**Hand-over after the visit: towing train for hire**

The customer rents out warehouse equipment by the week. He wants a driverless tow tractor with two carts and two test weights, so that each hirer can prove the train on site. We plan 120 trains a year. Hirers bump them, lean on them, put boxes of up to 50 kg on the tractor and lose anything loose.

- **Work:** tow 1,000 kg, 500 kg on each cart, over smooth, level, dry indoor floors. At least 0.8 m/s on the straight, for eight hours on a charge.
- **Guidance:** magnetic floor tape and radio tags, already laid at the sites.
- **Supply:** 48 V; his chargers give 32 A.
- **Space:** tractor at most 1.1 m wide and 1.6 m high; whole train at most 6 m long. Alone, the tractor must turn round inside a 3 m circle.
- **Transport:** tractor at most 650 kg, for the van's tail lift.
- **People:** ISO 3691-4. From full speed it must stop within 1 m, also for someone lying on the floor.
- **Breakdown:** one person must be able to push a dead tractor aside.
- **Coupling:** his older carts stay in use. Their tongues are 25 mm thick, 312 mm above the floor, with an eye for a 25 mm pin 30 mm from the tip.
- **Castors:** he stocks one size, 195 mm high, with a 115 × 100 mm plate and holes at 90 × 75 mm.
- **Loads:** up to 1,250 × 650 mm in plan; they must not slide off.
- **Test weights:** 500 kg within 2 %, the same plan, 400 to 600 mm high like real goods, lifted by one crane hook, with nothing above the top face.

We have machining, moulding, fabrication, casting, coating and electronics assembly in house or at regular suppliers, together with rubber, forging, gear and extrusion firms and the usual catalogue houses.

The designer's answer:

### What the train asks of the tractor

I take 1,670 kg for the train: 500 for the tractor, 85 for each cart, 500 for each weight.

- Rolling: 1,670 × 9.81 × 0.02 = 328 N.
- Starting, with stiff castors and 0.2 m/s²: 1,670 × (9.81 × 0.03 + 0.2) = 825 N.
- Energy: 328 W at 1 m/s, over 0.8 efficiency, plus about 130 W of electrics is 540 W, or 4.3 kWh in eight hours.
- Stopping at 0.9 m/s²: 0.56 m, plus about 0.2 m of reaction.

### Turning alone in 3 m, and towing in line

| Choice | Taken | Also weighed | Why it loses |
|---|---|---|---|
| Traction | one steered, driven front wheel; two free rear wheels | steered front wheel, driven rear axle | at 60° of lock the bumper sweeps 3.18 m |
| | | two driven wheels and castors | two full traction units, and more than three supports need springing |
| Drive motor | upright on the steering axis, fixed to the frame | swinging with the wheel | its leads would twist through 180° |
| Detecting people | one scanner low in the bumper | scanner on the tower | its level beam passes over someone lying down |
| Cart castors | front pair swivels, rear pair fixed | all four swivel | nothing holds the cart's tail in line |
| Test weight | hollow plate box | solid slab | 500 kg on this plan is only 78 mm high |

With ±90° of steering the tractor pivots about the middle of its rear axle. The bumper's outer corner then runs at 1.36 m, a circle of 2.71 m.

### Drive wheel

A 48 V motor of 5 N m at 3,000 rpm drives spur gears of 17 and 119 teeth and a bevel set of 15 and 60: ratio 28. At 0.89 efficiency the wheel gets 125 N m, and 374 at peak. On the 230 mm tyre that is 1,083 N against the 825 needed, with 3,250 N at peak. Top speed is 1.29 m/s, held to 1 m/s.

Steering through 90° with the motor still rolls the wheel by 90/28 = 3.2°, which the controller must correct.

The wheel should keep about 257 kg under rated pull; at a friction of 0.5 it then grips with 1.26 kN. Three ballast plates, 38 kg in all, sit on the rear plate to keep the rear wheels down when the carts push.

A spring brake of 6 N m on the motor gives 6 × 28 / 0.115 = 1.46 kN at the tyre. Its hand lever, under the locked tower lid, latches open, so a dead tractor rolls.

### Steering

The wheel unit hangs in a crossed roller bearing, 115 × 240 × 28. Peak pull at floor level gives 3,250 × 0.351 = 1.14 kN m; twice that over the 178 mm mean diameter is 13 kN. With the pull itself and the wheel's 2.9 kN added it is at most 19 kN, against a static rating of 135 kN.

With friction at its highest, scrubbing the standing tyre takes about 0.7 × 2.9 kN × 0.03 m = 61 N m. The 1.27 N m motor, the 35:1 reducer and gears of 20 and 123 teeth give 243 N m and 84°/s. The reducer carries 40 N m of its rated 110.

### Keeping people safe

The scanner looks out between two bumper plates, 135 mm above the floor. It sees ahead but not along the flanks. The safety relay therefore limits the wheel's speed by steering angle: 1 m/s up to 5°, 0.3 up to 15°, 0.2 up to 30° and 0.12 up to 90°. More scanners at the corners would allow faster bends, but would stand where hired machines are struck first.

A rubber contact edge stands 21 mm proud of the bumper plates, in front and on both wings. Four stop buttons are in reach from front, rear and lid.

### A body meant to take knocks

Towing and bumping loads go into a welded frame with 8 mm side plates, a 12 mm rear plate and a 10 mm front plate. The 2 mm shell lies against the front plate and otherwise hangs on four rubber mounts and two slotted stays, so a dent does not move the drive.

The hitch is held by four M12 bolts. A peak pull fully sideways loads each of the two on one side with 3,250 × 0.123 / 0.144 / 2 = 1.4 kN. Down the drawbar's slope it loads each upper one with 810 × 0.203 / 0.044 / 2 + 3,250 / 4 = 2.7 kN.

### Carts, drawbars and weights

The customer's castors put the cart frame's middle at 237 mm, while the hitch is at 312. A jaw on the frame itself would be 75 mm too low for an older cart's tongue, so a 15 mm bracket plate carries the first cart's jaw at 312 too. Each drawbar, 310 mm between pivots, therefore rises at 14°. Disc springs at both pivots hold it at the height where it is left, with 15 N m of friction against its 7. Pins are retained by clips.

A peak pull down the second drawbar's slope bends the bracket at the frame's top edge with 3,250 × 0.045 + 810 × 0.191 = 301 N m; over 120 × 15² / 6 = 4,500 mm³ that is 67 MPa. Fully sideways it twists the plate with 3,250 × 0.111 = 361 N m, about 44 MPa.

Frames are 40 × 60 × 3 tube, with five bearers under a deck of 3 mm sheet, as small loads would fall through an open frame. A bearer with all 500 kg at its middle sees 4,905 × 0.64 / 4 = 785 N m: over about 8,700 mm³ that is 90 MPa. The sheet's widest bay is 200 mm; 500 kg on 400 × 300 mm bends it with 204 N mm per mm of width, or 136 MPa.

Between corner stops alone, loads shorter than about 1,160 mm or narrower than 560 could slide out. The deck's edges are therefore bent up as high as the stops, and make a closed rim with them. It leaves 1,294 × 694 mm for the load.

The weight's plates add up to 497 kg. Its lifting bar lies 8 mm below the top face.

### Pieces at 120 trains a year

| Pieces | Material | Process | What it asks of the shape |
|---|---|---|---|
| Frame, bumper and weight plates | S235 | laser, weld | flat, but for two rolled bumper bands and a few bent pieces; exposed edges broken |
| Shell, console, deck lid | DC01, 2 mm | laser, rolls, brake | developable surfaces |
| Cart decks | S235, 3 mm | laser, brake | corners cut away for the bends |
| Frame and cart tubes | S235 | sawn, drilled | square or mitred ends |
| Hitch, jaw bracket, tongues, drawbars | S355 | laser, drill | flat pieces |
| Tower lid, deck rim | ABS | vacuum formed, routed | draft and round edges |
| Lid liner | aluminium 5052-H32 | laser, bend | wide bend radii |
| Bevel and spur cases | cast iron | sand cast, machined | draft; stock on faces |
| Side cover, rear hubs | cast iron | turned from bar | round; no pattern |
| Shafts, spur gear, steering pinion, wheel hub | 42CrMo4 | turned; gears hobbed | ground seats |
| Steering ring gear | C45 | laser, milled, hobbed | holes to hold it for cutting |
| Drive rim, stub axles, pins | C45 | turned | round |

Bought in: motors, reducer, brake, encoders, the bevel set made to drawing, bearings, tyres, castors, battery and electrics.

### Battery and leads

The 48 V, 150 Ah pack gives 5.8 kWh at 80 % discharge. Those 120 Ah take 3.8 hours at 32 A. The charging socket is dead until a plug makes its pilot contact.

No lead crosses the steering joint. Only the lid's leads flex, in a slack loop between two clips. Leads to the shell, bumper and lid end in plugs or ring lugs.

### Assembly and service

1. Weld and coat the frame; fit the rear wheels.
2. Build the drive unit on its plate, raise it from below and fasten it with six M12 bolts.
3. Fit ballast, the wired backplate and the battery.
4. Lower the shell; add hitch, bumper, scanner, deck and lid.

The battery lifts out under the deck lid, which a hook and one captive lever hold. The electrics lie under the tower lid, which a combination lock holds, and behind a front cover. Five bolts free the drive wheel.

### Check against the brief

- 1,000 kg towed: met by calculation, 1,083 N against 825.
- Speed: met, 1 m/s on the straight against 0.8. Bends are slow, down to 0.12 m/s; that is the price of one scanner.
- Eight hours: met by calculation, 4.3 of 5.8 kWh.
- Tape and tags: sensor and reader are fitted, but the tape's strength and the tags' frequency must be asked of the customer.
- 48 V: met, by battery and drives. The charger's 32 A is met too; whether its plug fits the socket and makes the pilot contact is to be tested, and whether its voltage suits LiFePO4 cells to be asked.
- Width, height and train length: met, 986 of 1,100 mm, 1,450 of 1,600 mm and 5.35 of 6 m.
- Turning circle: met, 2.71 of 3 m.
- Tractor mass: 500 to 570 kg estimated, of 650; to be weighed.
- Stop within 1 m: 0.76 m calculated; to be tested loaded, with the rear wheels' grip. At 135 mm the beam meets the standard's lying test piece, 200 mm thick.
- ISO 3691-4: not shown; performance levels are to be worked out, detection and braking to be tested.
- Pushing by hand: about 110 N plus gear drag; to be tested.
- Older carts: height and thickness met, at the tractor's hitch and behind a new cart; both jaws are at 312 mm and open 40 mm for the tongue's 25. Their stops leave a 30 mm tip only 1 mm, so a square one would jam in bends; if the customer's are square, the stops must move.
- Stock castors: met, 195 mm high on pads drilled at 90 × 75 mm.
- Boxes of 50 kg: about 56 MPa between the deck lid's ribs; its sheet beyond the ribs' ends, the plastic rim and the tower lid are to be tested.
- Bumps and leaning: open; the bumper's bolts and welds need a sum for 1 m/s into a wall, shell and lid a load test.
- Loads held: met, for small loads too; the rim stands 47 mm above the deck all round, and the deck carries 500 kg on 400 × 300 mm by calculation, at 136 of 235 MPa.
- Nothing loose to lose: missed; hitch pins, their clips and the deck lid come away and have no tether. Before release, steel wires must hold the pins and clips, and a webbing strap the deck lid, as a wire there could short the battery's poles. To be worked out are anchors for the wires, clear of the swinging drawbars, and a strap that lets the battery out. Keys would be lost too, so the tower lid has a combination lock and the touch screen is to ask for a code.
- Test weights: plan and height met, 1,250 × 650 mm and 528 mm on their runners; on the hook the bar sees 4,905 × 0.35 / 4 = 429 N m, or 68 MPa, and its welds are still to be calculated; 497 kg calculated, to be weighed, as plate thickness varies.

Weak spots: the gear case clears the floor by only 19 mm. The contact edge's 21 mm cannot stop the train from full speed, so ahead everything depends on the scanner. The edges of the large plates are broken by hand.

The model does not yet have the wires for pins and clips, nor the deck lid's strap.

design.py (build123d, millimetres) builds the pieces and their assembly, and ends with product, the parts list, where each made piece names the folder of its shop programs. Part 1 of 6:

FILE: design.py
"""Tape-guided tugger AGV with two castor carts and their 500 kg test weights.

x is forward, y left, z up; the origin lies on the floor under the middle of the rear axle.
"""

import functools
import math

from build123d import *


# ---------------------------------------------------------------- body
SHEET = 2
EDGE_BREAK = 0.25  # radius or chamfer on the cut edges that a hand meets, where a piece is too large to tumble
REAR, FRONT, HALF = -340, 1180, 450
CORNER_R = 140
FLAT_Y = HALF - CORNER_R  # half the flat part of the rear and front faces
SKIRT = [(REAR, 105), (150, 50), (840, 50), (FRONT, 90)]  # lower edge of the shell: x, z
ARCH_R, ARCH_TOP = 142, 285
DECK_Z, DECK_R, DECK_T = 595, 50, 4
WAIST_Z = DECK_Z - DECK_R  # where the steel shell ends under the deck's round edge
TOWER_X, TOWER_R = 620, 30
SEAM_Z, COLLAR_LAP = 865, 20
COLLAR_TOP, COLLAR_SLOPE = 975, 7.5  # at the rear; it falls toward the front by this angle
LID_TOP, LID_R, LID_T, LID_DRAFT = 1075, 25, 3.2, 1.5
HINGE_Y, HINGE_W, HINGE_T = 280, 75, 6
HINGE_HOLES = (46, 22)  # apart, and from the knuckle
HINGE_AT = (TOWER_X - SHEET - HINGE_T, COLLAR_TOP)
HINGE_BAR, LID_PAD_T = (40, 8), 8
LID_OPEN, LID_STOP_Y = 75, 300  # its stops stand inside, on the tower's frame
PEG_AT, PEG = (95, -70), (20, 22)  # the soft pegs that land on the stops: radius and angle about the hinge; diameter and length
LOCK_AT, LOCK_CAM, LOCK_LAP, LOCK_GRIP = (1100, 0), 45, 8, 20.2  # cam lock in the lid's top
HANDLE, HANDLE_RISE = (120, 40, 12), 30  # on the lid's front: screws apart, reach, bar; its height above the hinges
LINER_T, LINER_R, LINER_HALF, LINER_FRONT = 4, 32, 395, 880  # the plate under the lid's top
LINER_TONGUE, LINER_LAP = 100, 20  # half width of the tongue that carries stop button, lock and handle; its end, under the handle's screws
BUTTON_WELL = 31  # the lid's stop button stands in this hole and clamps the liner alone: such devices take panels of 1 to 6
STRUT_ENDS, STRUT_Y, STRUT_LUG_T = [(675, 1010), (780, 890)], 286, 8  # x, z on the lid and on the frame; 159 apart when shut, 242 when open
LEDGE, LEDGE_FRONT, STAY_X, STAY_SLOT = (30, 5), 720, 950, (16, 8)  # flat bars inside the shell
REAR_GAP, SHELL_PLAY = 6, 3  # the front plate locates the shell; elsewhere it has this room for the error of both weldments
MOUNT = (20, 20, 18)  # rubber mounts between shell and chassis: diameter, height, stud
SERVICE, SERVICE_Z, SERVICE_LAP = (480, 300), 580, 30  # opening in the front panel
HATCH_X, HATCH_Y = (-235, 565), 275  # opening under the deck lid
DECK_LID_X, DECK_LID_Y = (-280, 600), 385
DECK_RIB_X = (HATCH_X[0] + 45, 45, 285, HATCH_X[1] - 45)
DECK_SCREW_X = (-200, 60, 320, 560)
LEVER_X, LOCK_STUD, LOCK_THREAD = 480, 45, 12
SIDE_SCREW = (235, 148)  # x, z
CORNER_SCREW_ANGLE = 40  # round the rear corner, from the side
VENT_Z, VENT_SIZE, VENT_D, VENT_PITCH = 441, (175, 160), 126, 9
VENT_SCREWS = (156, 141)
SPEAKER_AT, SPEAKER_SCREWS = (780, 720), 70  # x, z of the small holes in the tower's right side
CONSOLE_W = 440
CONSOLE_SEAM = 665  # x of the weld across its top, ground flush: a punch could not reach into the hood in one piece
CONSOLE = [(626, LID_TOP - 6, 0), (626, 1235, 18), (745, 1235, 18), (652, 1150, 25), (900, 1102, 18), (900, LID_TOP, 0)]  # side outline: x, z, radius
CONSOLE_FLOOR_X, CONSOLE_FLOOR_T = (660, 860), 6
CONSOLE_SCREWS = [(x, y) for x in (675, 845) for y in (-200, 200)]
CONSOLE_CABLES = (730, 0)
SCREEN_X, SCREEN_SIZE, SCREEN_CUT, SCREEN_SCREWS = 797, (136, 216), (120, 180), (110, 200)
LIGHT_AT, LIGHT_D, LIGHT_TIER, LIGHT_TOP = (760, 360), 85, 78, 1450
START_AT, AERIAL_AT, AERIAL_H = (1094, -300), (995, -300), 245
STOP_Y, STOP_Z, REAR_STOP_Z, LID_STOP_BUTTON = 265, 810, 480, (960, 0)  # stop buttons: two in front, one at the rear left and one on the lid
ISOLATOR_AT, SOCKET_AT = (830, 640), (830, 500)  # on the left side
ISOLATOR_SCREWS, SOCKET_SCREWS, SOCKET_BUSH = (36, 36), (52, 52), 36  # four screws keep each from turning
PANEL_HOLE, PANEL_RECESS = 22.3, (3.2, 24.1)  # IEC 60947-5-1 mounting hole; its recess for a locating lug: width, and size across hole and recess
BUSH_HOLE, BUSH_BORE = 25, 18  # cable bushes; an M12 plug, 15 across, passes them

# ---------------------------------------------------------------- hitch and bumper
HITCH_Z, HITCH_PLATE = 312, (180, 80, 20)
HITCH_BOLTS = (144, 44)
JAW_REACH, JAW_W, JAW_R, JAW_T, JAW_GAP = 103, 100, 36, 10, 40
JAW_STOP, JAW_STOP_X = (60, 10), 31  # between the jaws, ahead of the pin
REAR_PLATE_X = REAR + SHEET + REAR_GAP
PIN_X = REAR_PLATE_X - HITCH_PLATE[2] - JAW_REACH
PIN_D, PIN_L, PIN_HOLE = 25, 100, 25.8
CLIP_DROP = 2 * JAW_T + JAW_GAP + 4  # the clip's hole, under the pin's collar
BUMPER_X = 1000  # where its wings begin
SHELF_Z, SHELF_T, SHELF_HALF, SHELF_FRONT = 225, 12, 465, 1265
SOLE_Z, SOLE_T, SOLE_HALF, SOLE_FRONT = (115, 150), 5, 472, 1290
EDGE_Z, EDGE_H, EDGE_T = 77, 32, 24
CARRIER_HALF, CARRIER_FRONT = SOLE_HALF - 3, SOLE_FRONT - 3  # the edge stands 21 proud of the soles, on the wings as in front
BAND_T, BUMPER_BACK_T, WING_GAP = 3, 5, 3
BUMPER_BOLTS = [(y, z) for y in (-250, 250) for z in (135, 188)]
EYE_AT = (1222, 395)
SCANNER_X, SCANNER_SCREWS, SCANNER_BODY = 1224, (50, 64), (70, 84, 65)  # it hangs under the shelf
SCANNER_WINDOW = 26  # it looks out between the soles, 135 above the floor, and so sees the lying test piece of ISO 3691-4
SCANNER_PLUG, PLUG_WAY = (15, 45), 90  # the M12 plug on its right side; the soles are open this far beside it, for plug, lead and hand
NOSE_CABLE, NOSE_WINDOW = (-110, 185), 40  # y, z of the scanner's cable bush; the hole round it in shell and bumper

# ---------------------------------------------------------------- chassis
FRAME_Y, FRAME_T = 310, 8
INNER_Y = FRAME_Y - FRAME_T
BASE_X, BASE_Z, BASE_T = (-100, 600), 60, 10
REAR_PLATE_Z, REAR_PLATE_T = (115, 360), 12
FRONT_PLATE_Z, FRONT_PLATE_T = 95, 10
FRAME_X = (REAR_PLATE_X + REAR_PLATE_T, FRONT - SHEET - FRONT_PLATE_T)
BULKHEAD_TOP, BULKHEAD_WAYS = 460, [(-200, 425), (200, 425)]
BRIDGE_T, BRIDGE_WAY = 15, (1140, -275)  # the nose's leads go down through it here
TUBE, TUBE_WALL = 30, 4
TUBE_Y = FRAME_Y - TUBE / 2
RAIL_X, RAIL_Z = (-270, BASE_X[1]), DECK_Z - DECK_T - TUBE / 2
POST_X, POST_TOP = (662, 1100), 840
TOWER_TOP = POST_TOP + TUBE
RIVET_HOLE, RIVET_HEAD_T, CLINCH_HOLE = 9, 1.5, 5.4  # blind rivet nuts M6 and clinch nuts M4
TOWER_RAIL_X = (POST_X[0] - TUBE / 2, POST_X[1] + TUBE / 2)
SHELL_POST = 20
BALLAST_Z, BALLAST_SIZE, BALLAST_BOLTS, BALLAST_PLATES = 195, (580, 140, 20), (440, 80), 3  # on the rear plate; it keeps the rear wheels down when the carts push
SKID_X, SKID_Z, SKID_SIZE, SKID_BOLTS = 1070, 35, (100, 130, 20), (56, 105)
TAG_AT, TAG_SCREWS, TAG_CABLE = (500, 0), (100, 60), (500, -90)
GUIDE_SCREWS = [(-60, 115), (60, 115)]
BATTERY_X, BATTERY_SIZE = 160, (480, 500, 260)
TRAY_T, TIE_Y = 3, 278
BATTERY_Z = BASE_Z + BASE_T + TRAY_T
# P-clips by bore: width, band, liner, reach to the screw, its hole, the liner's straight and arc
CLIPS = {5: (12, 0.8, 1.5, 11.5, 5.3, 3.62, 272), 15: (15, 1, 1.8, 16, 6.4, 7.08, 292), 25: (15, 1, 1.8, 21.5, 6.4, 9.45, 302)}
CLIP_LEGS = {bore: 2 * size[1] + 0.2 for bore, size in CLIPS.items()}
SIDE_CLIPS, READER_CLIP = [(x, 530) for x in (-200, 130, 450)], (500, 200)  # x, z of their screws in the side plates
NOSE_CLIPS = [(-180, 200), (-210, 200), (-150, 270)]  # y, z in the front plate, for the safety edge, the tape sensor and the scanner
RAIL_CLIPS, RAIL_LOOM_X = (860, 1000), 900  # x under the tower rails: for one lead on the left, for the nose's loom on the right

# ---------------------------------------------------------------- rear wheels; z runs outward from the side plate
WHEEL_D, WHEEL_W, HUB_D, CAP_D = 240, 70, 200, 216
AXLE_FLANGE, AXLE_BOLTS, AXLE_PILOT = (120, 14), 90, 50
HUB_Z = 46
HUB_BEARING_Z = (57, 103)  # backs of the two inner rings
BEARING_30207 = (35, 72, 18.25, 17, 15)  # bore, outside, width in all, of the inner and of the outer ring
CAGE_ROOM = (44, 62, 3)  # DIN 5418, for the 30207: what bears on its rings stays outside these diameters, this far behind the outer ring
BEARING_30205 = (25, 52, 16.25, 15, 13)
BEARING_6002, BEARING_6007, BEARING_7205 = (15, 32, 9), (35, 62, 14), (25, 52, 15)
TIGHT, SLIP, TYRE_PRESS, REGISTER = 0.02, 0.03, 0.3, 0.06  # fits of bearing rings, keyed hubs, tyres and registers, on the diameter
SEAT_15, SEAT_25, SEAT_35 = 15 + TIGHT / 2, 25 + TIGHT / 2, 35 + TIGHT  # k5 and m5
AXLE_SEAT, SEAL_SEAT = 35 - TIGHT, 45  # g6, so that the hub slides on; ground for the lip
BEARING_SHIM, FLOAT = 0.5, 0.3  # DIN 988 rings behind the taper bearings; end play of the pinion shaft
BORE_32, BORE_52, BORE_62, BORE_72 = (d + TIGHT for d in (32, 52, 62, 72))  # H7: the gearbox's outer rings stand still, and slide in by hand
HUB_BORE = 72 - TIGHT  # N7: the rear hubs' outer rings turn
AXLE_WASHER_T, TAB_WASHER_T = 2.5, 1.25

# ---------------------------------------------------------------- drive unit, about the steering axis
STEER_X = 900
DRIVE_D, DRIVE_W, RIM_D = 230, 80, 180
AXLE_Z = DRIVE_D / 2
SPUR_MODULE, SPUR_TEETH = 1.5, (17, 119)
BEVEL_MODULE, BEVEL_TEETH, BEVEL_FACE = 2.5, (15, 60), 22
STEER_MODULE, STEER_TEETH, REDUCER_RATIO = 2.5, (20, 123), 35
BACKLASH = 0.12
LAY_Y = SPUR_MODULE * sum(SPUR_TEETH) / 2
PINION_Y = -STEER_MODULE * sum(STEER_TEETH) / 2
# along the wheel's axle, from the tyre's middle
WEB_Y, WHEEL_FLANGE_T, WHEEL_BOLTS, WHEEL_PILOT = (-24, -12), 14, 80, 55
SEAL_Y, NOSE_Y, CUP_Y, CASE_WALL_Y, CASE_FACE_Y = 4, 14, 18, (46, 56), 138
WHEEL_SEAL, NOSE_D, NOSE_SCREWS = (50, 65, 8), 104, 86  # DIN 3760: shaft, outside, width; the cap that holds it, and the circle of its screws
CONE_Y = CUP_Y + BEARING_30207[2] - BEARING_30207[3]  # the wheel's hub bears on the first inner ring here
HUB_NOSE_D, HUB_NOSE_Y = 45, CUP_Y - CAGE_ROOM[2]  # behind the seal the hub steps down to the inner ring's rib, clear of the cage
SHAFT_COLLAR, COLLAR_Y = (44, 5), CUP_Y + BEARING_30207[2]  # hub and crown gear are each clamped against it from their own end
CROWN_FACE_Y, FAR_CUP_Y = 80, 114
CROWN_Y = (COLLAR_Y + SHAFT_COLLAR[1], FAR_CUP_Y - BEARING_30207[2])  # its hub fills the room between the collar and the far inner ring
SHAFT_END_Y = CROWN_Y[1] + BEARING_30207[3]
END_WASHER_T = 8  # thick enough to stay flat under their bolts
HUB_WASHER = (52, 10.5)  # outside, and ISO 273 fine bore; it shuts the hub's keyway against the oil, and the wheel passes over it
COVER_ROOM_Y = FAR_CUP_Y + 17  # floor of the side cover's recess for the inner washer and its bolt
CASE_R, CASE_MOUTH, CASE_SCREWS, SIDE_COVER_T = 96, 160, 175, 10
# heights above the floor
PINION_BACK_Z = 203
LOW_CUP_Z = PINION_BACK_Z + BEARING_30205[3] - BEARING_30205[2]
SPUR_CASE_Z, SPUR_FLOOR_T, COVER_Z, COVER_T = 240, 14, 302, 19
SPUR_HUB_Z, SPUR_TEETH_Z, GEAR_WASHER_T = (260, 295), (265, 280), 2
TOP_BEARING_Z = SPUR_HUB_Z[1] + GEAR_WASHER_T
LEVEL_Z = 274  # the oil's level plug
SPUR_CASE_R, SPUR_ROOM_R = (60, 114), (38, 97)  # about the pinion and about the gear
NECK_SCREWS = [(x, y) for x in (-45, 45) for y in (68, 120)]
NECK_DOWELS = [(-45, 94), (45, 94)]
DOWEL, DOWEL_SINK = (8, 20), 9  # the first hole of each pair takes a round dowel, the second a diamond pin; both are pressed this deep
DIAMOND_SHANK, DIAMOND_HEAD = (DOWEL[0] + TIGHT, 7), (7.96, 9)  # diameter and length; the shank is p6, and the head ends under the dowel, which enters first
DIAMOND_COLLAR, DIAMOND_SEAT = (10, 1.8), (10.5, DOWEL_SINK - DIAMOND_SHANK[1])  # the collar stops the press in this counterbore, where the next piece shuts it in
DIAMOND_LAND, DIAMOND_FLANK = 2, 30  # lands this narrow let the holes' distance differ by 0.077 each way; angle of the flats beside them
RING_Z, RING_T, RING_SINK = COVER_Z + COVER_T, 19, 3
SLEW, SLEW_CIRCLES, SLEW_SINK = (115, 240, 28), (139, 217), 8.6  # crossed roller ring RU178
SLEW_Z = RING_Z + RING_T - RING_SINK
SEAT_T = 7
MOUNT_Z, MOUNT_SIZE = SLEW_Z + SLEW[2] + SEAT_T, (430, 580, 15)
MOUNT_BOLTS = [(x, y) for x in (-160, 0, 160) for y in (-268, 268)]
BRIDGE_Z = MOUNT_Z + MOUNT_SIZE[2]
BRIDGE_TOP = BRIDGE_Z + BRIDGE_T
STOP_R, STOP_D, STOP_L, STOP_ANGLE, STEER_RANGE = 195, 25, 36, 100, 90
LIMIT_ANGLE, SWITCH_GAP = STOP_ANGLE - 2, 2  # the limit switches come on past the range, and stay on up to the stops
MOTOR, MOTOR_SPIGOT, MOTOR_CIRCLE, MOTOR_SHAFT = (130, 160), 110, 145, 22  # 130 servo flange
MOTOR_REACH, ADAPTER = 55, (165, 30)  # the motor's shaft; the ring that the motor stands on
MOTOR_Z = BRIDGE_Z + ADAPTER[1]
COUPLING = (40, 25, 16)  # jaw coupling, size 19: outside, length of a hub, room between the hubs
COUPLING_Z = MOTOR_Z - MOTOR_REACH - COUPLING[1] - COUPLING[2]
BRAKE, BRAKE_CIRCLE, BRAKE_PLATES = (103, 49.8), 90, (7, 14, 20)  # tops of the steel flange, the disc and the armature
RELEASE_Z, RELEASE_L, RELEASE_ANGLE = 35, 150, 12  # the brake's hand lever
MOUNT_CLIPS, SWITCH_CLIP = [(-100, -110), (-100, 110)], (100, -112)  # for the power leads, and for the front limit switch's
REDUCER_H, REDUCER_SPIGOT, REDUCER_CIRCLE = 110, 60, 100
STEER_MOTOR, STEER_SPIGOT, STEER_CIRCLE, STEER_SHAFT = (60, 120), 50, 70, 14  # 60 servo flange
STEER_PINION_Z, STEER_PINION_L, PINION_WASHER_T = RING_Z - 1, 40, 6
ENCODER, ENCODER_CIRCLE, ENCODER_SHAFT = (58, 45), 70, 12  # both safety encoders, size 58: diameter and height; their screws; their shafts
ENCODER_PLUG, ENCODER_ARM_T = (15, 15, 30), 2  # diameter, length and height of the plug; the torque arm of the one on the brake
ANGLE_TEETH, ANGLE_WAY = 17, -60  # the steering angle is read off the ring by a pinion of its own, clear of the stop post's sweep
ANGLE_AT = polar(STEER_MODULE * (ANGLE_TEETH + STEER_TEETH[1]) / 2, ANGLE_WAY)
ANGLE_NECK, ANGLE_FLANGE = (50, 25), (60, 6)  # the pinion passes through the neck's hole
ANGLE_PINION_Z, ANGLE_PINION, ANGLE_FACE = RING_Z + 5, (28, 35), 12  # its underside; its hub's diameter and length in all; its teeth
CAST_DRAFT = 1.5

# ---------------------------------------------------------------- electrics
BACKPLATE_X, BACKPLATE_Z, BACKPLATE_T = POST_X[0] + TUBE / 2 + RIVET_HEAD_T, (445, 835), 4
PANEL_X = BACKPLATE_X + BACKPLATE_T
BACKPLATE_SCREWS = [(y, z) for y in (-TUBE_Y, TUBE_Y) for z in (470, 810)]
UNITS = {  # screwed to the backplate: places (y, z); width, height and depth
    "Traction drive": ([(-205, 565)], (130, 190, 60)),
    "Steering drive": ([(-70, 540)], (90, 140, 45)),
    "Contactor": ([(45, 520), (115, 520), (78, 778)], (50, 70, 75)),  # two for the drives, one for the charger
    "Main fuse": ([(185, 520)], (36, 80, 36)),
    "Fuse block": ([(248, 520)], (60, 80, 36)),
    "Converter": ([(225, 700)], (98, 160, 38)),
}
RAIL_AT, DIN_RAIL_L = (-110, 780), 320
RAIL_SCREWS = (-150, 150)
MODULES = {"Controller": (-170, (150, 100, 70)), "Safety relay": (-60, (67.5, 100, 100)), "Radio": (-5, (35, 100, 80))}  # on the rail: y, size
BOARD_AT, BOARD_SIZE, BOARD_LIFT = (80, 625), (140, 80, 1.6), 8
BOARD_HOLES = [(x, y) for x in (-65, 0, 65) for y in (-35, 35)]
BOARD_PLUGS = {"supply": (-48, -32), "stop contact": (-24, -32), "inputs": (32, -32), "brake": (-48, 32), "light": (-22, 32), "sounder": (20, 32), "fan": (46, 32)}
LOOM_CLIP = (136, 815)  # the lid's cables leave the backplate here
BUNDLE_CLIPS = [(-125, 718), (10, 718)]  # the control leads run under the rail's modules
FAN, FAN_HOLES, FAN_FLANGE_T, FAN_GUARD_T = (120, 38), 105, 5, 3

# ---------------------------------------------------------------- carts and weights, about their middles
CART_L, CART_W = 1320, 720
CART_TUBE, CART_WALL = (40, 60), 3
CROSS_X = (-400, -200, 0, 200, 400)  # the bearers under the deck
CASTOR_D, CASTOR_W, CASTOR_H, CASTOR_TRAIL = 150, 44, 195, 45
CASTOR_PLATE, CASTOR_HOLES = (115, 100, 5), (90, 75)
CASTOR_X, CASTOR_Y = 570, 300
PAD_SIZE = (170, 120, 12)
CART_Z = CASTOR_H + PAD_SIZE[2]
CART_TOP = CART_Z + CART_TUBE[1]
DRAW_Z = CART_Z + CART_TUBE[1] / 2
CORNER_STOP = (75, 50, 5)  # leg, height, thickness
CART_DECK_T = 3
TONGUE, TONGUE_REACH = (50, 25), 80
LUG_L, LUG_HOLE = 55, 32  # square, so that it bears on the tube's corners
STRAP_L, STRAP_H, STRAP_T = 310, 40, 8
PIVOT, PIVOT_SHANK, PIVOT_HOLE = (16, 110), 72, 16.2  # an ISO 4014 bolt; both straps lie on its plain shank
DISC_SPRING, DISCS = (31.5, 16.3, 1.75, 2), 3  # DIN 2093 A: outside, bore, thickness, fitted height (2.45 free); in series on each side
PIVOT_HALF = TONGUE[0] / 2 + STRAP_T + DISCS * DISC_SPRING[3]
DRAW_ANGLE = math.degrees(math.asin((HITCH_Z - DRAW_Z) / STRAP_L))  # each drawbar rises to its jaw
CART_1_X = PIN_X - TONGUE_REACH - STRAP_L * math.cos(math.radians(DRAW_ANGLE)) - LUG_HOLE - CART_L / 2
JAW_BRACKET = (120, 140, 15)  # carries the first cart's jaw at the hitch's height, where older carts have their tongues
PIN_2_X = CART_1_X - CART_L / 2 - JAW_BRACKET[2] - JAW_REACH
CART_2_X = PIN_2_X + CART_1_X - PIN_X
WEIGHT, WEIGHT_WALL, WEIGHT_LID = (1250, 650, 520), 15, 20
WELL, LIFT_BAR = (500, 350, 220), 40
LIFT_GAP = 0.5  # between each end of the bar and the top's opening; the well's sides are clamped against the bar and welded
RUNNER, RUNNER_Y = (60, 8), 220

# ---------------------------------------------------------------- standard parts
PITCH = {3: 0.5, 4: 0.7, 5: 0.8, 6: 1, 8: 1.25, 10: 1.5, 12: 1.75, 16: 2}
CLEAR = {3: 3.4, 4: 4.5, 5: 5.5, 6: 6.6, 8: 9, 10: 11, 12: 13.5}
CAP_HEAD = {3: 5.5, 4: 7, 5: 8.5, 6: 10, 8: 13, 10: 16, 12: 18}
HEXAGON = {8: (13, 5.3), 10: (16, 6.4), 12: (18, 7.5), 16: (24, 10)}  # across flats, head's height
WASHERS = {6: (18, 1.6), 8: (24, 2), 12: (24, 2.5), 16: (30, 3)}  # ISO 7093, and ISO 7089 from M12: outside, thickness
THICK_WASHER = (17, 6.4, 3)  # DIN 7349, over slots and wide holes
LOCK_NUTS = {3: (5.5, 2.4, 4), 4: (7, 3.2, 5), 8: (13, 6.8, 9.2), 12: (18, 10.8, 14.4), 16: (24, 14.8, 19.6)}  # across flats, height of the hexagon and in all
KEYS = {12: (4, 4, 2.5, 1.8), 14: (5, 5, 3, 2.3), 20: (6, 6, 3.5, 2.8), 22: (6, 6, 3.5, 2.8), 19: (6, 6, 3.5, 2.8), 25: (8, 7, 4, 3.3), 35: (10, 8, 5, 3.3)}  # DIN 6885: width, height, depth in shaft and in hub

UP, DOWN, AHEAD, ASTERN, LEFT, RIGHT = (0, 0, 1), (0, 0, -1), (1, 0, 0), (-1, 0, 0), (0, 1, 0), (0, -1, 0)
BASE = (Align.CENTER, Align.CENTER, Align.MIN)
CUT = Mode.SUBTRACT


# ================================================================ helpers
def polar(radius, angle, about=(0, 0)):
    return about[0] + radius * math.cos(math.radians(angle)), about[1] + radius * math.sin(math.radians(angle))


def ring(diameter, count, start=0):
    return [polar(diameter / 2, start + 360 * k / count) for k in range(count)]


def corners(size, about=(0, 0)):
    return [(about[0] + i * size[0] / 2, about[1] + j * size[1] / 2) for i in (-1, 1) for j in (-1, 1)]


def level(points, z):
    return [(x, y, z) for x, y in points]


def at(point, way=UP, across=None):
    """A place whose z points along way."""
    return Plane(point, across or (LEFT if abs(Vector(way).X) > 0.9 else AHEAD), way).location


def block(x, y, z, mode=Mode.ADD):
    """A box between three pairs of limits."""
    with Locations((min(x), min(y), min(z))):
        Box(abs(x[1] - x[0]), abs(y[1] - y[0]), abs(z[1] - z[0]), align=Align.MIN, mode=mode)


def boss(d, points, length, way=UP, mode=Mode.ADD):
    with Locations(*[Plane(p, z_dir=way).location for p in points]):
        Cylinder(d / 2, length, align=BASE, mode=mode)


def drill(d, points, depth, way=DOWN):
    boss(d, points, depth, way, CUT)


def blind_tap(d, points, depth, way=DOWN):
    """A thread with the tap drill's run-out behind it."""
    drill(d, points, depth, way)
    drill(round(d - PITCH[d] + 0.01, 1), points, depth + 3 * PITCH[d], way)


def keyed_holes(places, depth):
    """Panel holes along -z, each with its recess toward +y."""
    with Locations(*places):
        Cylinder(PANEL_HOLE / 2, depth, align=(Align.CENTER, Align.CENTER, Align.MAX), mode=CUT)
        Box(PANEL_RECESS[0], PANEL_RECESS[1] - PANEL_HOLE / 2, depth, align=(Align.CENTER, Align.MIN, Align.MAX), mode=CUT)


def section(points):
    """A half section for revolving about z, from (diameter, z) corners."""
    return Plane.XZ * Face(Wire.make_polygon([(d / 2, z) for d, z in points]))


def steps(start, rows):
    """Corners of a stepped outline, from rows of (diameter, z at which it ends)."""
    ends = [start, *(z for _, z in rows)]
    return [(d, z) for (d, end), begin in zip(rows, ends) for z in (begin, end)]


def lead_in(part, size, *rims):
    """Chamfers the round edges at these (diameter, z), or (diameter, x, y, z) off the axis."""
    circles = part.edges().filter_by(GeomType.CIRCLE)
    chamfer([e for e in circles if any(abs(2 * e.radius - d) < 0.001 and (e.arc_center - Vector([0, 0, *centre][-3:])).length < 0.001 for d, *centre in rims)], size)


def break_edges(cut_faces, thickness, feature=fillet):
    """Rounds or chamfers both long sides of these cut faces of a sheet."""
    feature([edge for face in cut_faces for edge in face.edges() if edge.length > 2 * thickness], EDGE_BREAK)


def break_outline(plate):
    """Rounds every edge of a flat plate's two faces."""
    fillet(plate.faces().filter_by(Axis.Z).edges(), EDGE_BREAK)


def rounded(points):
    """An outline from corners (x, y, radius)."""
    with BuildSketch() as outline:
        Polygon(*[p[:2] for p in points], align=None)
        for x, y, radius in points:
            if radius:
                fillet(outline.vertices().sort_by_distance((x, y, 0))[0], radius)
    face = outline.sketch.face()
    return face if face.normal_at().Z > 0 else -face


def pear(radii, apart):
    """Two circles, at the origin and along y, with the tangents between them."""
    lean = -math.degrees(math.asin((radii[1] - radii[0]) / apart))
    near, far = polar(radii[0], lean), polar(radii[1], lean, (0, apart))
    with BuildSketch() as outline:
        with BuildLine():
            ThreePointArc((-near[0], near[1]), (0, -radii[0]), near)
            Line(near, far)
            ThreePointArc(far, (0, apart + radii[1]), (-far[0], far[1]))
            Line((-far[0], far[1]), (-near[0], near[1]))
        make_face()
    return outline.sketch.face()


def plan(rear, front, half, rear_r, front_r, grow=0):
    """An outline seen from above, with round corners."""
    rear, front, half = rear - grow, front + grow, half + grow
    return rounded([(rear, -half, rear_r and rear_r + grow), (front, -half, front_r + grow), (front, half, front_r + grow), (rear, half, rear_r and rear_r + grow)])


def body_plan(grow=0):
    return plan(REAR, FRONT, HALF, CORNER_R, CORNER_R, grow)


def tower_plan(grow=0):
    return plan(TOWER_X, FRONT, HALF, TOWER_R, CORNER_R, grow)


def lifted(face, z):
    return Pos(0, 0, z) * face


def flank(module, teeth, shift=0):
    """Radius and half angle of an involute tooth, from root to tip."""
    pitch, pressure = module * teeth / 2, math.radians(20)
    base, root, tip = pitch * math.cos(pressure), pitch - (1.25 - shift) * module, pitch + (1 + shift) * module
    involute = lambda r: math.tan(a := math.acos(min(base / r, 1))) - a
    half = (module * (math.pi / 2 + 2 * shift * math.tan(pressure)) - BACKLASH) / (2 * pitch) + involute(pitch)
    start = max(base, root)
    return [(r, math.degrees(half - involute(r))) for r in (root, start, (0.65 * start + 0.35 * tip), tip)]


def spur_outline(module, teeth, cut=True):
    """A spur gear with a tooth on +x; not cut, the blank that is hobbed."""
    (root, wide), *curve = flank(module, teeth)
    (start, thick), (tip, thin), step = curve[0], curve[-1], 360 / teeth
    if not cut:
        return Face(Wire.make_circle(tip))
    edges = []
    for turn in (k * step for k in range(teeth)):
        arc = lambda *points: Edge.make_three_point_arc(*[polar(r, turn + angle) for r, angle in points])
        edges += [arc(*[(r, side * half) for r, half in curve]) for side in (-1, 1)]
        edges += [arc((tip, -thin), (tip, 0), (tip, thin)), arc((root, wide), (root, step / 2), (root, step - wide))]
        if start > root:
            edges += [Edge.make_line(polar(root, turn + side * wide), polar(start, turn + side * thick)) for side in (-1, 1)]
    return Face(Wire.combine(edges)[0])


def bevel_teeth(teeth, mate, shift, phase):
    """Teeth on a cone whose apex is the origin, and the (diameter, z) of their root at toe and heel."""
    cone = math.atan2(teeth, mate)
    pitch, depth = BEVEL_MODULE * teeth / 2, BEVEL_MODULE * mate / 2
    toe = 1 - BEVEL_FACE / math.hypot(pitch, depth)
    rows = flank(BEVEL_MODULE, teeth / math.cos(cone), shift)
    rows = [(rows[0][0] - 0.6, rows[0][1]), *rows[1:]]

    def on_back_cone(radius, angle):
        out, side = polar(radius, angle, (-pitch / math.cos(cone), 0))
        return Vector(pitch + out * math.cos(cone), side, -depth + out * math.sin(cone))

    def profile(size):
        a, b = ([on_back_cone(r, side * half) * size for r, half in rows] for side in (1, -1))
        return Wire([Edge.make_line(a[0], a[1]), Edge.make_three_point_arc(*a[1:]), Edge.make_line(a[3], b[3]), Edge.make_three_point_arc(*b[:0:-1]), Edge.make_line(b[1], b[0]), Edge.make_line(b[0], a[0])])

    tooth, root = Solid.make_loft([profile(1), profile(toe)], ruled=True), on_back_cone(rows[0][0] + 0.5, 0)
    return [Rot(0, 0, 360 * (k + phase) / teeth) * tooth for k in range(teeth)], [(2 * root.X * f, root.Z * f) for f in (toe - 0.01, 1.007)]


def meshed(turn, toward, teeth, mate):
    """How far a wheel is turned to mesh with its mate, which is turned by turn and sees it at the angle toward."""
    return (toward + 180 + 180 / teeth - (turn - toward) * mate / teeth) % (360 / teeth)


def key_shape(d, z, length):
    """A round-ended key as it lies in a shaft, on its +x side."""
    width, height, depth, _ = KEYS[d]
    with BuildPart() as key:
        with BuildSketch(Plane((d / 2 - depth, 0, z), UP, AHEAD)):
            SlotOverall(length, width)
        extrude(amount=height)
    return key.part


def hub_keyway(d, z):
    block((0, d / 2 + KEYS[d][3]), (-KEYS[d][0] / 2, KEYS[d][0] / 2), z, CUT)


def tube_section(width, height, wall):
    with BuildSketch() as outline:
        RectangleRounded(width, height, 1.5 * wall)
        RectangleRounded(width - 2 * wall, height - 2 * wall, 0.5 * wall, mode=CUT)
    return outline.sketch.face()


def bent(points, thickness, radius):
    """The section of a bent strip, from the corners of its middle line."""
    with BuildSketch() as strip:
        with BuildLine():
            FilletPolyline(*points, radius=radius + thickness / 2)
        trace(line_width=thickness)
    return strip.sketch


def pierced(width, height, thickness, holes=(), radius=0, about=(0, 0), broken=False, ends=None):
    """A rectangular plate with through holes (diameter, places); its edges may be broken, all round or only at its ends along one axis."""
    with BuildPart() as plate:
        with BuildSketch(), Locations(about):
            RectangleRounded(width, height, radius) if radius else Rectangle(width, height)
        extrude(amount=thickness)
        if broken and ends:
            break_edges(plate.faces().filter_by(ends), thickness)
        elif broken:
            break_outline(plate)
        for d, points in holes:
            drill(d, level(points, thickness), thickness)
    return plate.part


def sleeve(outside, bore, length, edge=0.5):
    with BuildPart() as part:
        Cylinder(outside / 2, length, align=BASE)
        Cylinder(bore / 2, length, align=BASE, mode=CUT)
        if edge:
            chamfer(part.edges().filter_by(GeomType.CIRCLE), edge)
    return part.part


# ================================================================ chassis (plates lie in their own xy plane)
AXLE_HOLES = [(x, WHEEL_D / 2 + z) for x, z in ring(AXLE_BOLTS, 4, 45)]
SKID_HOLES = [(SKID_X + side * SKID_BOLTS[0] / 2, SKID_Z + SKID_BOLTS[1]) for side in (-1, 1)]
TIE_HOLES = [(BATTERY_X, -TIE_Y), (BATTERY_X, TIE_Y)]
HITCH_HOLES = corners(HITCH_BOLTS, (0, HITCH_Z))
BALLAST_HOLES = corners(BALLAST_BOLTS, (0, BALLAST_Z))
RAIL_UNDER = RAIL_Z - TUBE / 2


def make_side_plate(broken=True):
    rear, front = FRAME_X
    with BuildPart() as plate:
        extrude(rounded([(rear, REAR_PLATE_Z[0], 0), (BASE_X[0], BASE_Z, 0), (SKIRT[2][0], BASE_Z, 0), (front, FRONT_PLATE_Z, 0), (front, BRIDGE_TOP, 0), (BASE_X[1], BRIDGE_TOP, 0),
                         (BASE_X[1], RAIL_UNDER, 0), (RAIL_X[0], RAIL_UNDER, 0), (rear, REAR_PLATE_Z[1], 0)]), FRAME_T)
        with BuildSketch():  # windows
            with Locations((-60, 370), (350, 370)):
                RectangleRounded(330, 250, 40)
        extrude(amount=FRAME_T, mode=CUT)
        if broken:
            break_outline(plate)
        drill(AXLE_PILOT + 0.4, [(0, WHEEL_D / 2, FRAME_T)], FRAME_T)
        drill(CLEAR[12], level(AXLE_HOLES, FRAME_T), FRAME_T)
        drill(8, level(SKID_HOLES, FRAME_T), FRAME_T)
        drill(5, level([*SIDE_CLIPS, READER_CLIP], FRAME_T), FRAME_T)
    return plate.part


def make_base_plate(broken=True):
    return pierced(BASE_X[1] - BASE_X[0], 2 * INNER_Y, BASE_T, [(8, TIE_HOLES), (5, corners(TAG_SCREWS, TAG_AT)), (BUSH_HOLE, [TAG_CABLE])], about=(sum(BASE_X) / 2, 0), broken=broken, ends=Axis.X)


def make_rear_plate(broken=True):
    return pierced(2 * FRAME_Y, REAR_PLATE_Z[1] - REAR_PLATE_Z[0], REAR_PLATE_T, [(12, HITCH_HOLES), (10, BALLAST_HOLES)], about=(0, sum(REAR_PLATE_Z) / 2), broken=broken)


def make_front_plate(broken=True):
    holes = [(10, BUMPER_BOLTS), (6, GUIDE_SCREWS), (5, NOSE_CLIPS), (BUSH_HOLE, [NOSE_CABLE])]
    return pierced(2 * FRAME_Y, BRIDGE_TOP - FRONT_PLATE_Z, FRONT_PLATE_T, holes, about=(0, (BRIDGE_TOP + FRONT_PLATE_Z) / 2), broken=broken)


def make_bulkhead():
    foot = BASE_Z + BASE_T
    return pierced(2 * INNER_Y, BULKHEAD_TOP - foot, FRAME_T, [(40, BULKHEAD_WAYS), (180, [(-130, 225), (130, 225)])], about=(0, (BULKHEAD_TOP + foot) / 2))


def make_drive_bridge():
    rear, front = BASE_X[1] - STEER_X, FRAME_X[1] - STEER_X
    with BuildPart() as bridge:
        block((rear, front), (-INNER_Y, INNER_Y), (0, BRIDGE_T))
        with BuildSketch():  # the motors stand in this window; cables pass at its front end
            RectangleRounded(490, 480, 30)
        extrude(amount=BRIDGE_T, mode=CUT)
        drill(CLEAR[12], level(MOUNT_BOLTS, BRIDGE_T), BRIDGE_T)
        drill(BUSH_HOLE, [(BRIDGE_WAY[0] - STEER_X, BRIDGE_WAY[1], BRIDGE_T)], BRIDGE_T)
    return bridge.part


def frame_tube(length, holes=()):
    """Square tube along z; holes (diameter, z) go through its +x wall."""
    with BuildPart() as tube:
        extrude(tube_section(TUBE, TUBE, TUBE_WALL), length)
        for d, z in holes:
            drill(d, [(TUBE / 2, 0, z)], TUBE_WALL, ASTERN)
    return tube.part


def make_deck_rail():
    with BuildPart() as rail:
        add(frame_tube(RAIL_X[1] - RAIL_X[0], [(4, x - RAIL_X[0]) for x in DECK_SCREW_X]))
        drill(CLEAR[8], [(TUBE / 2, 0, LEVER_X - RAIL_X[0])], TUBE, ASTERN)
    return rail.part


def make_cross_rail():
    return frame_tube(2 * TUBE_Y - TUBE)


def make_tower_post():
    return frame_tube(POST_TOP - BRIDGE_TOP, [(RIVET_HOLE, z - BRIDGE_TOP) for y, z in BACKPLATE_SCREWS if y > 0])


def make_tower_rail():
    rear, front = TOWER_RAIL_X
    with BuildPart() as rail:
        add(frame_tube(front - rear, [(RIVET_HOLE, STAY_X - rear)]))
        drill(RIVET_HOLE, [(-TUBE / 2, 0, RAIL_LOOM_X - rear)], TUBE_WALL, AHEAD)
        drill(5, [(-TUBE / 2, 0, x - rear) for x in RAIL_CLIPS], TUBE_WALL, AHEAD)
    return rail.part


def make_strut_lug():
    height = STRUT_ENDS[1][1] - TOWER_TOP
    with BuildPart() as lug:
        extrude(rounded([(-25, 0, 0), (25, 0, 0), (12, height + 12, 8), (-12, height + 12, 8)]), STRUT_LUG_T)
        drill(6, [(0, height, STRUT_LUG_T)], STRUT_LUG_T)
    return lug.part


def make_lid_stop():
    """A hook on a tower rail, under which a peg of the open lid lands"""
    x, z = polar(PEG_AT[0], PEG_AT[1] + LID_OPEN, (0, HINGE_AT[1] - TOWER_TOP))
    nose, back, under = x - PEG[0] / 2, PEG_AT[0] + PEG[0], z + PEG[0] / 2
    with BuildPart() as stop:
        extrude(rounded([(back, 0, 0), (back + 35, 0, 0), (back + 25, under + 25, 15), (nose, under + 25, 8), (nose, under, 0), (back, under, 5)]), STRUT_LUG_T)
    return stop.part


KEEPER_BACK = LOCK_CAM - LOCK_LAP + 28


def make_lock_keeper():
    """Stands on the front cross rail; the lock's cam turns under its lip"""
    width, thickness = LEDGE
    lip, top = LOCK_CAM - LOCK_LAP, LID_TOP - LOCK_GRIP + 0.3 + thickness / 2 - TOWER_TOP
    with BuildPart() as keeper:
        extrude(Plane.YZ * bent([(KEEPER_BACK, 0), (KEEPER_BACK, top), (lip, top)], thickness, thickness), width / 2, both=True)
    return keeper.part


SIDE_POST_L = HALF - SHEET - MOUNT[1] - FRAME_Y


def make_side_post():
    with BuildPart() as post:
        Box(SHELL_POST, SHELL_POST, SIDE_POST_L, align=BASE)
        blind_tap(6, [(0, 0, SIDE_POST_L)], MOUNT[2] + 2)
    return post.part


CORNER_POST_L = CORNER_R - SHEET - MOUNT[1] - 0.35  # its mount's rim meets the rolled corner


def make_corner_post():
    with BuildPart() as post:
        block((-SHELL_POST / 2, SHELL_POST / 2), (-SHELL_POST / 2, SHELL_POST / 2), (-SHELL_POST, CORNER_POST_L))
        split(bisect_by=Plane.XY.rotated((0, CORNER_SCREW_ANGLE, 0)))
        blind_tap(6, [(0, 0, CORNER_POST_L)], MOUNT[2] + 2)
    return post.part


def make_ballast_plate():
    return pierced(*BALLAST_SIZE, [(CLEAR[10], corners(BALLAST_BOLTS))], 15)


def make_skid():
    half, height = SKID_SIZE[0] / 2, SKID_SIZE[1]
    with BuildPart() as skid:
        extrude(rounded([(-half, 0, 35), (half, 0, 35), (half, height, 8), (-half, height, 8)]), SKID_SIZE[2])
        drill(CLEAR[8], [(x - SKID_X, z - SKID_Z, SKID_SIZE[2]) for x, z in SKID_HOLES], SKID_SIZE[2])
    return skid.part


def make_battery_tray():
    x, y = (size / 2 + 1.5 * TRAY_T + 1 for size in BATTERY_SIZE[:2])
    with BuildPart() as tray:
        for plane, half, length in ((Plane.XZ, x, y), (Plane.YZ, y, x)):
            extrude(plane * bent([(-half, 45), (-half, TRAY_T / 2), (half, TRAY_T / 2), (half, 45)], TRAY_T, TRAY_T), length - 4 * TRAY_T, both=True)
    return tray.part


def make_battery_clamp():
    with BuildPart() as clamp:
        extrude(Plane.XZ * bent([(-28, 25), (-28, TRAY_T / 2), (28, TRAY_T / 2), (28, 25)], TRAY_T, TRAY_T), TIE_Y + 16, both=True)
        drill(CLEAR[8], [(0, y, TRAY_T) for _, y in TIE_HOLES], TRAY_T)
    return clamp.part


GUIDE_Z, GUIDE_REACH, GUIDE_HOLES = 70, 26, (-70, 70)  # top of the tape sensor; its middle, behind the front plate


def make_guide_bracket():
    height = GUIDE_SCREWS[0][1] + 15 - GUIDE_Z
    with BuildPart() as bracket:
        extrude(Plane.XZ * bent([(-TRAY_T / 2, height), (-TRAY_T / 2, TRAY_T / 2), (-40, TRAY_T / 2)], TRAY_T, TRAY_T), 85, both=True)
        with BuildSketch(Plane.YZ), Locations(*[(y, z - GUIDE_Z) for y, z in GUIDE_SCREWS]):  # slots to level the sensor
            SlotCenterToCenter(8, CLEAR[6], rotation=90)
        extrude(amount=-TRAY_T, mode=CUT)
        with BuildSketch(), Locations(*[(-GUIDE_REACH, y) for y in GUIDE_HOLES]):  # and to centre it
            SlotCenterToCenter(8, CLEAR[5], rotation=90)
        extrude(amount=TRAY_T, mode=CUT)
    return bracket.part


# ================================================================ shell
SHELL_TOP = SEAM_Z + COLLAR_LAP
BACK_X = TOWER_X + TOWER_R + 25  # the tower's back turns both corners, and meets the sides here
SEAM_SKIM = 0.02  # the sides' ends are sanded bright and square for their butt welds
SPEAKER_HOLES = [(0, 0), *ring(20, 6), *ring(40, 12), *ring(60, 18)]


def corner_screw(side):
    """The shell screw in a rear corner: its seat and its way out."""
    way = Vector(*polar(1, side * (90 + CORNER_SCREW_ANGLE)))
    return Vector(REAR + CORNER_R, side * FLAT_Y, SIDE_SCREW[1]) + way * CORNER_R, way


@functools.cache
def side_blank(broken):
    """The left side, with its two rolled corners and the wheel arch."""
    with BuildPart() as panel:
        extrude(body_plan() - body_plan(-SHEET), SHELL_TOP)
        block((REAR - 1, FRONT + 1), (-HALF - 1, FLAT_Y), (0, SHELL_TOP), CUT)
        block((REAR - 1, BACK_X), (0, HALF + 1), (WAIST_Z, SHELL_TOP), CUT)
        with BuildSketch(Plane.XZ):
            Polygon((REAR - 1, SKIRT[0][1]), *SKIRT[1:3], (FRONT + 1, SKIRT[3][1]), (FRONT + 1, -1), (REAR - 1, -1), align=None)
        extrude(amount=HALF + 1, both=True, mode=CUT)
        with BuildSketch(Plane.XZ):
            SlotOverall(2 * ARCH_TOP, 2 * ARCH_R, rotation=90)
        extrude(amount=HALF + 1, both=True, mode=CUT)
        drill(6 + 2 * SHELL_PLAY, [(SIDE_SCREW[0], HALF, SIDE_SCREW[1])], SHEET, RIGHT)
        seat, way = corner_screw(1)
        drill(6 + 2 * SHELL_PLAY, [seat + way], 3 * SHEET, -way)
        if broken:
            skirt_arch_and_holes = [face for face in panel.faces() if face.bounding_box().max.Z < ARCH_TOP + 1]
            waist = panel.faces().filter_by(Axis.Z).filter_by_position(Axis.Z, WAIST_Z - 1, WAIST_Z + 1)
            break_edges([*skirt_arch_and_holes, *waist], SHEET, chamfer)
            block((REAR - 1, FRONT + 1), (0, FLAT_Y + SEAM_SKIM), (0, SHELL_TOP + 1), CUT)
    return panel.part


FLANGE_SCREWS = corners(ISOLATOR_SCREWS, ISOLATOR_AT) + corners(SOCKET_SCREWS, SOCKET_AT)


def make_left_panel(broken=True):
    with BuildPart() as panel:
        add(side_blank(broken))
        for d, points in ((PANEL_HOLE, [ISOLATOR_AT]), (SOCKET_BUSH + 0.5, [SOCKET_AT]), (CLINCH_HOLE, FLANGE_SCREWS)):
            drill(d, [(x, HALF, z) for x, z in points], SHEET, RIGHT)
    return panel.part


def make_right_panel(broken=True):
    with BuildPart() as panel:
        add(side_blank(broken).mirror(Plane.XZ))
        for d, points in ((4, SPEAKER_HOLES), (CLEAR[3], corners((SPEAKER_SCREWS,) * 2))):
            drill(d, [(SPEAKER_AT[0] + x, -HALF, SPEAKER_AT[1] + z) for x, z in points], SHEET, LEFT)
            if broken:
                chamfer(panel.edges(Select.LAST).filter_by(GeomType.CIRCLE), EDGE_BREAK)
    return panel.part

def make_rear_panel(broken=True):
    foot = SKIRT[0][1]
    with BuildPart() as panel:
        block((-FLAT_Y, FLAT_Y), (foot, WAIST_Z), (0, SHEET))
        if broken:
            break_edges(panel.faces().filter_by(Axis.Y), SHEET)
        with BuildSketch():
            with Locations((0, VENT_Z)):
                RectangleRounded(FAN[0] + 6, FAN[0] + 6, 6)
            with Locations((0, HITCH_Z)):  # the hitch is bolted to the chassis, and only passes through the shell
                RectangleRounded(*(size + 2 * SHELL_PLAY for size in HITCH_PLATE[:2]), 10)
        extrude(amount=SHEET, mode=CUT)
        keyed_holes([(STOP_Y, REAR_STOP_Z, SHEET)], SHEET)
        drill(CLINCH_HOLE, level(corners(VENT_SCREWS, (0, VENT_Z)), SHEET), SHEET)
    return panel.part


SERVICE_SCREWS = [(i * (SERVICE[0] + SERVICE_LAP) / 2, SERVICE_Z + j * (SERVICE[1] + SERVICE_LAP) / 2) for i in (-1, 0, 1) for j in (-1, 0, 1) if i or j]


def make_front_panel(broken=True):
    foot = SKIRT[3][1]
    holes = [(10 + 2 * SHELL_PLAY, BUMPER_BOLTS), (NOSE_WINDOW, [NOSE_CABLE]), (CLINCH_HOLE, SERVICE_SCREWS)]
    with BuildPart() as panel:
        add(pierced(2 * FLAT_Y, SHELL_TOP - foot, SHEET, holes, about=(0, (SHELL_TOP + foot) / 2), broken=broken, ends=Axis.Y))
        with BuildSketch(), Locations((0, SERVICE_Z)):
            RectangleRounded(*SERVICE, 25)
        extrude(amount=SHEET, mode=CUT)
        keyed_holes([(y, STOP_Z, SHEET) for y in (-STOP_Y, STOP_Y)], SHEET)
    return panel.part


def make_service_cover(broken=True):
    """Opens the way to the motors, the steering switches and the backplate"""
    return pierced(*(size + 2 * SERVICE_LAP for size in SERVICE), SHEET, [(CLEAR[4], SERVICE_SCREWS)], 15, (0, SERVICE_Z), broken)


def flat_bar(length):
    with BuildPart() as bar:
        Box(*LEDGE, length, align=BASE)
    return bar.part


def make_side_ledge():
    """Stiffens the shell's upper edge, and backs the deck's rim."""
    return flat_bar(LEDGE_FRONT - REAR - CORNER_R)


def make_rear_ledge():
    return flat_bar(2 * FLAT_Y)


def make_shell_stay():
    """Ties the shell to the tower's frame; its slot, at the origin, takes up the error of both."""
    with BuildPart() as stay:
        block((-TUBE / 2 - SHELL_PLAY, HALF - SHEET - TUBE_Y), (-LEDGE[0] / 2, LEDGE[0] / 2), (0, LEDGE[1]))
        with BuildSketch():
            SlotOverall(*STAY_SLOT)
        extrude(amount=LEDGE[1], mode=CUT)
    return stay.part


def make_tower_back():
    with BuildPart() as back:
        extrude(lifted(tower_plan() - tower_plan(-SHEET), WAIST_Z), SHELL_TOP - WAIST_Z)
        split(bisect_by=Plane.YZ.offset(BACK_X), keep=Keep.BOTTOM)
    return back.part


COLLAR_PLANE = Plane((TOWER_X, 0, COLLAR_TOP), z_dir=(math.sin(math.radians(COLLAR_SLOPE)), 0, math.cos(math.radians(COLLAR_SLOPE))))
HINGE_SCREWS = [y + side * HINGE_HOLES[0] / 2 for y in (-HINGE_Y, HINGE_Y) for side in (-1, 1)]


def make_collar(broken=True):
    with BuildPart() as collar:
        extrude(lifted(tower_plan(SHEET) - tower_plan(), SEAM_Z), COLLAR_TOP - SEAM_Z + 1)
        block((TOWER_X - SHEET, TOWER_X + 1), (TOWER_R - HALF, HALF - TOWER_R), (SEAM_Z, COLLAR_TOP + 1), CUT)
        split(bisect_by=COLLAR_PLANE, keep=Keep.BOTTOM)
        if broken:
            break_edges([face for face in collar.faces() if abs(face.normal_at().Z) > 0.5], SHEET)
    return collar.part


def make_collar_back(broken=True):
    holes = [(CLEAR[6], [(y, COLLAR_TOP - HINGE_HOLES[1]) for y in HINGE_SCREWS])]
    return pierced(2 * (HALF - TOWER_R), COLLAR_TOP - SEAM_Z, SHEET, holes, about=(0, (COLLAR_TOP + SEAM_Z) / 2), broken=broken, ends=Axis.Y)


def make_hinge_bar():
    """Stiffens the collar behind both hinges"""
    with BuildPart() as bar:
        Box(*HINGE_BAR, 2 * (HALF - TOWER_R))
        drill(6, [(0, HINGE_BAR[1] / 2, y) for y in HINGE_SCREWS], HINGE_BAR[1], RIGHT)
    return bar.part


def make_lid_pad():
    return pierced(HINGE_W, 28, LID_PAD_T, [(6, [(side * HINGE_HOLES[0] / 2, 0) for side in (-1, 1)])], 4)


def make_rear_grille():
    rows = range(-10, 11)
    grid = [((i + j % 2 / 2) * VENT_PITCH, j * VENT_PITCH * math.sin(math.radians(60))) for i in rows for j in rows]
    holes = [(5.5, [p for p in grid if math.hypot(*p) < VENT_D / 2 - 3]), (CLEAR[4], corners(VENT_SCREWS) + corners((FAN_HOLES,) * 2))]
    return pierced(*VENT_SIZE, SHEET, holes, 6)


@functools.cache
def deck_form(wall=0):
    """The deck as a solid, running on into the tower; with wall, the room under it."""
    with BuildPart() as form:
        extrude(lifted(plan(REAR, TOWER_X + 2 * CORNER_R, HALF, CORNER_R, CORNER_R, -wall), WAIST_Z - 10), DECK_R + 10 - wall)
        fillet(form.edges().group_by(Axis.Z)[-1], DECK_R - wall)
    return form.part


DECK_END, TOWER_GAP = TOWER_X + 20, 1.5
DECK_SCREWS = [(x, y) for x in DECK_SCREW_X for y in (-TUBE_Y, TUBE_Y)]


def hatch_plan(grow=0):
    return plan(*HATCH_X, HATCH_Y, 30, 30, grow)


def make_deck_rim():
    with BuildPart() as rim:
        add(deck_form())
        add(deck_form(DECK_T), mode=CUT)
        block((REAR - 1, DECK_END), (-HALF - 1, HALF + 1), (WAIST_Z + 1, DECK_Z + 1), Mode.INTERSECT)
        extrude(tower_plan(TOWER_GAP), DECK_Z + 1, mode=CUT)
        extrude(hatch_plan(), DECK_Z + 1, mode=CUT)
        drill(CLEAR[8], [(LEVER_X, TUBE_Y, DECK_Z)], DECK_T)
        with Locations(*level(DECK_SCREWS, DECK_Z)):
            CounterSinkHole(CLEAR[4] / 2, 4.6, counter_sink_angle=90)
    return rim.part


def make_deck_lid(broken=True):
    with BuildPart() as lid:
        extrude(plan(*DECK_LID_X, DECK_LID_Y, 80, 10), SHEET)
        if broken:
            break_outline(lid)
        drill(CLEAR[8], [(LEVER_X, TUBE_Y, SHEET)], SHEET)
    return lid.part


def make_deck_rib():
    with BuildPart() as rib:
        extrude(Plane.XZ * bent([(-28, -30), (-28, -SHEET / 2), (28, -SHEET / 2), (28, -30)], SHEET, SHEET), HATCH_Y - 22, both=True)
    return rib.part


def make_deck_tongue():
    """Hooks under the right deck rail."""
    drop = DECK_T + TUBE + SHEET / 2 + 2.5
    with BuildPart() as tongue:
        extrude(Plane.YZ * bent([(30, -SHEET / 2), (0, -SHEET / 2), (0, -drop), (-20, -drop)], SHEET, SHEET), 60, both=True)
    return tongue.part


LID_FOOT = 895  # under the lid's lowest edge


@functools.cache
def lid_form(wall=0):
    """The tower lid as a solid; with wall, the room inside it."""
    flare = SHEET + (COLLAR_TOP - LID_FOOT) * math.tan(math.radians(LID_DRAFT))
    with BuildPart() as form:
        extrude(lifted(tower_plan(flare - wall), LID_FOOT), LID_TOP - LID_FOOT - wall, taper=LID_DRAFT)
        fillet(form.edges().group_by(Axis.Z)[-1], LID_R - wall)
    return form.part


LID_HINGE = Pos(HINGE_AT[0], 0, HINGE_AT[1]) * Rot(0, LID_DRAFT, 0)  # the upper leaves lie on the lid's drafted wall
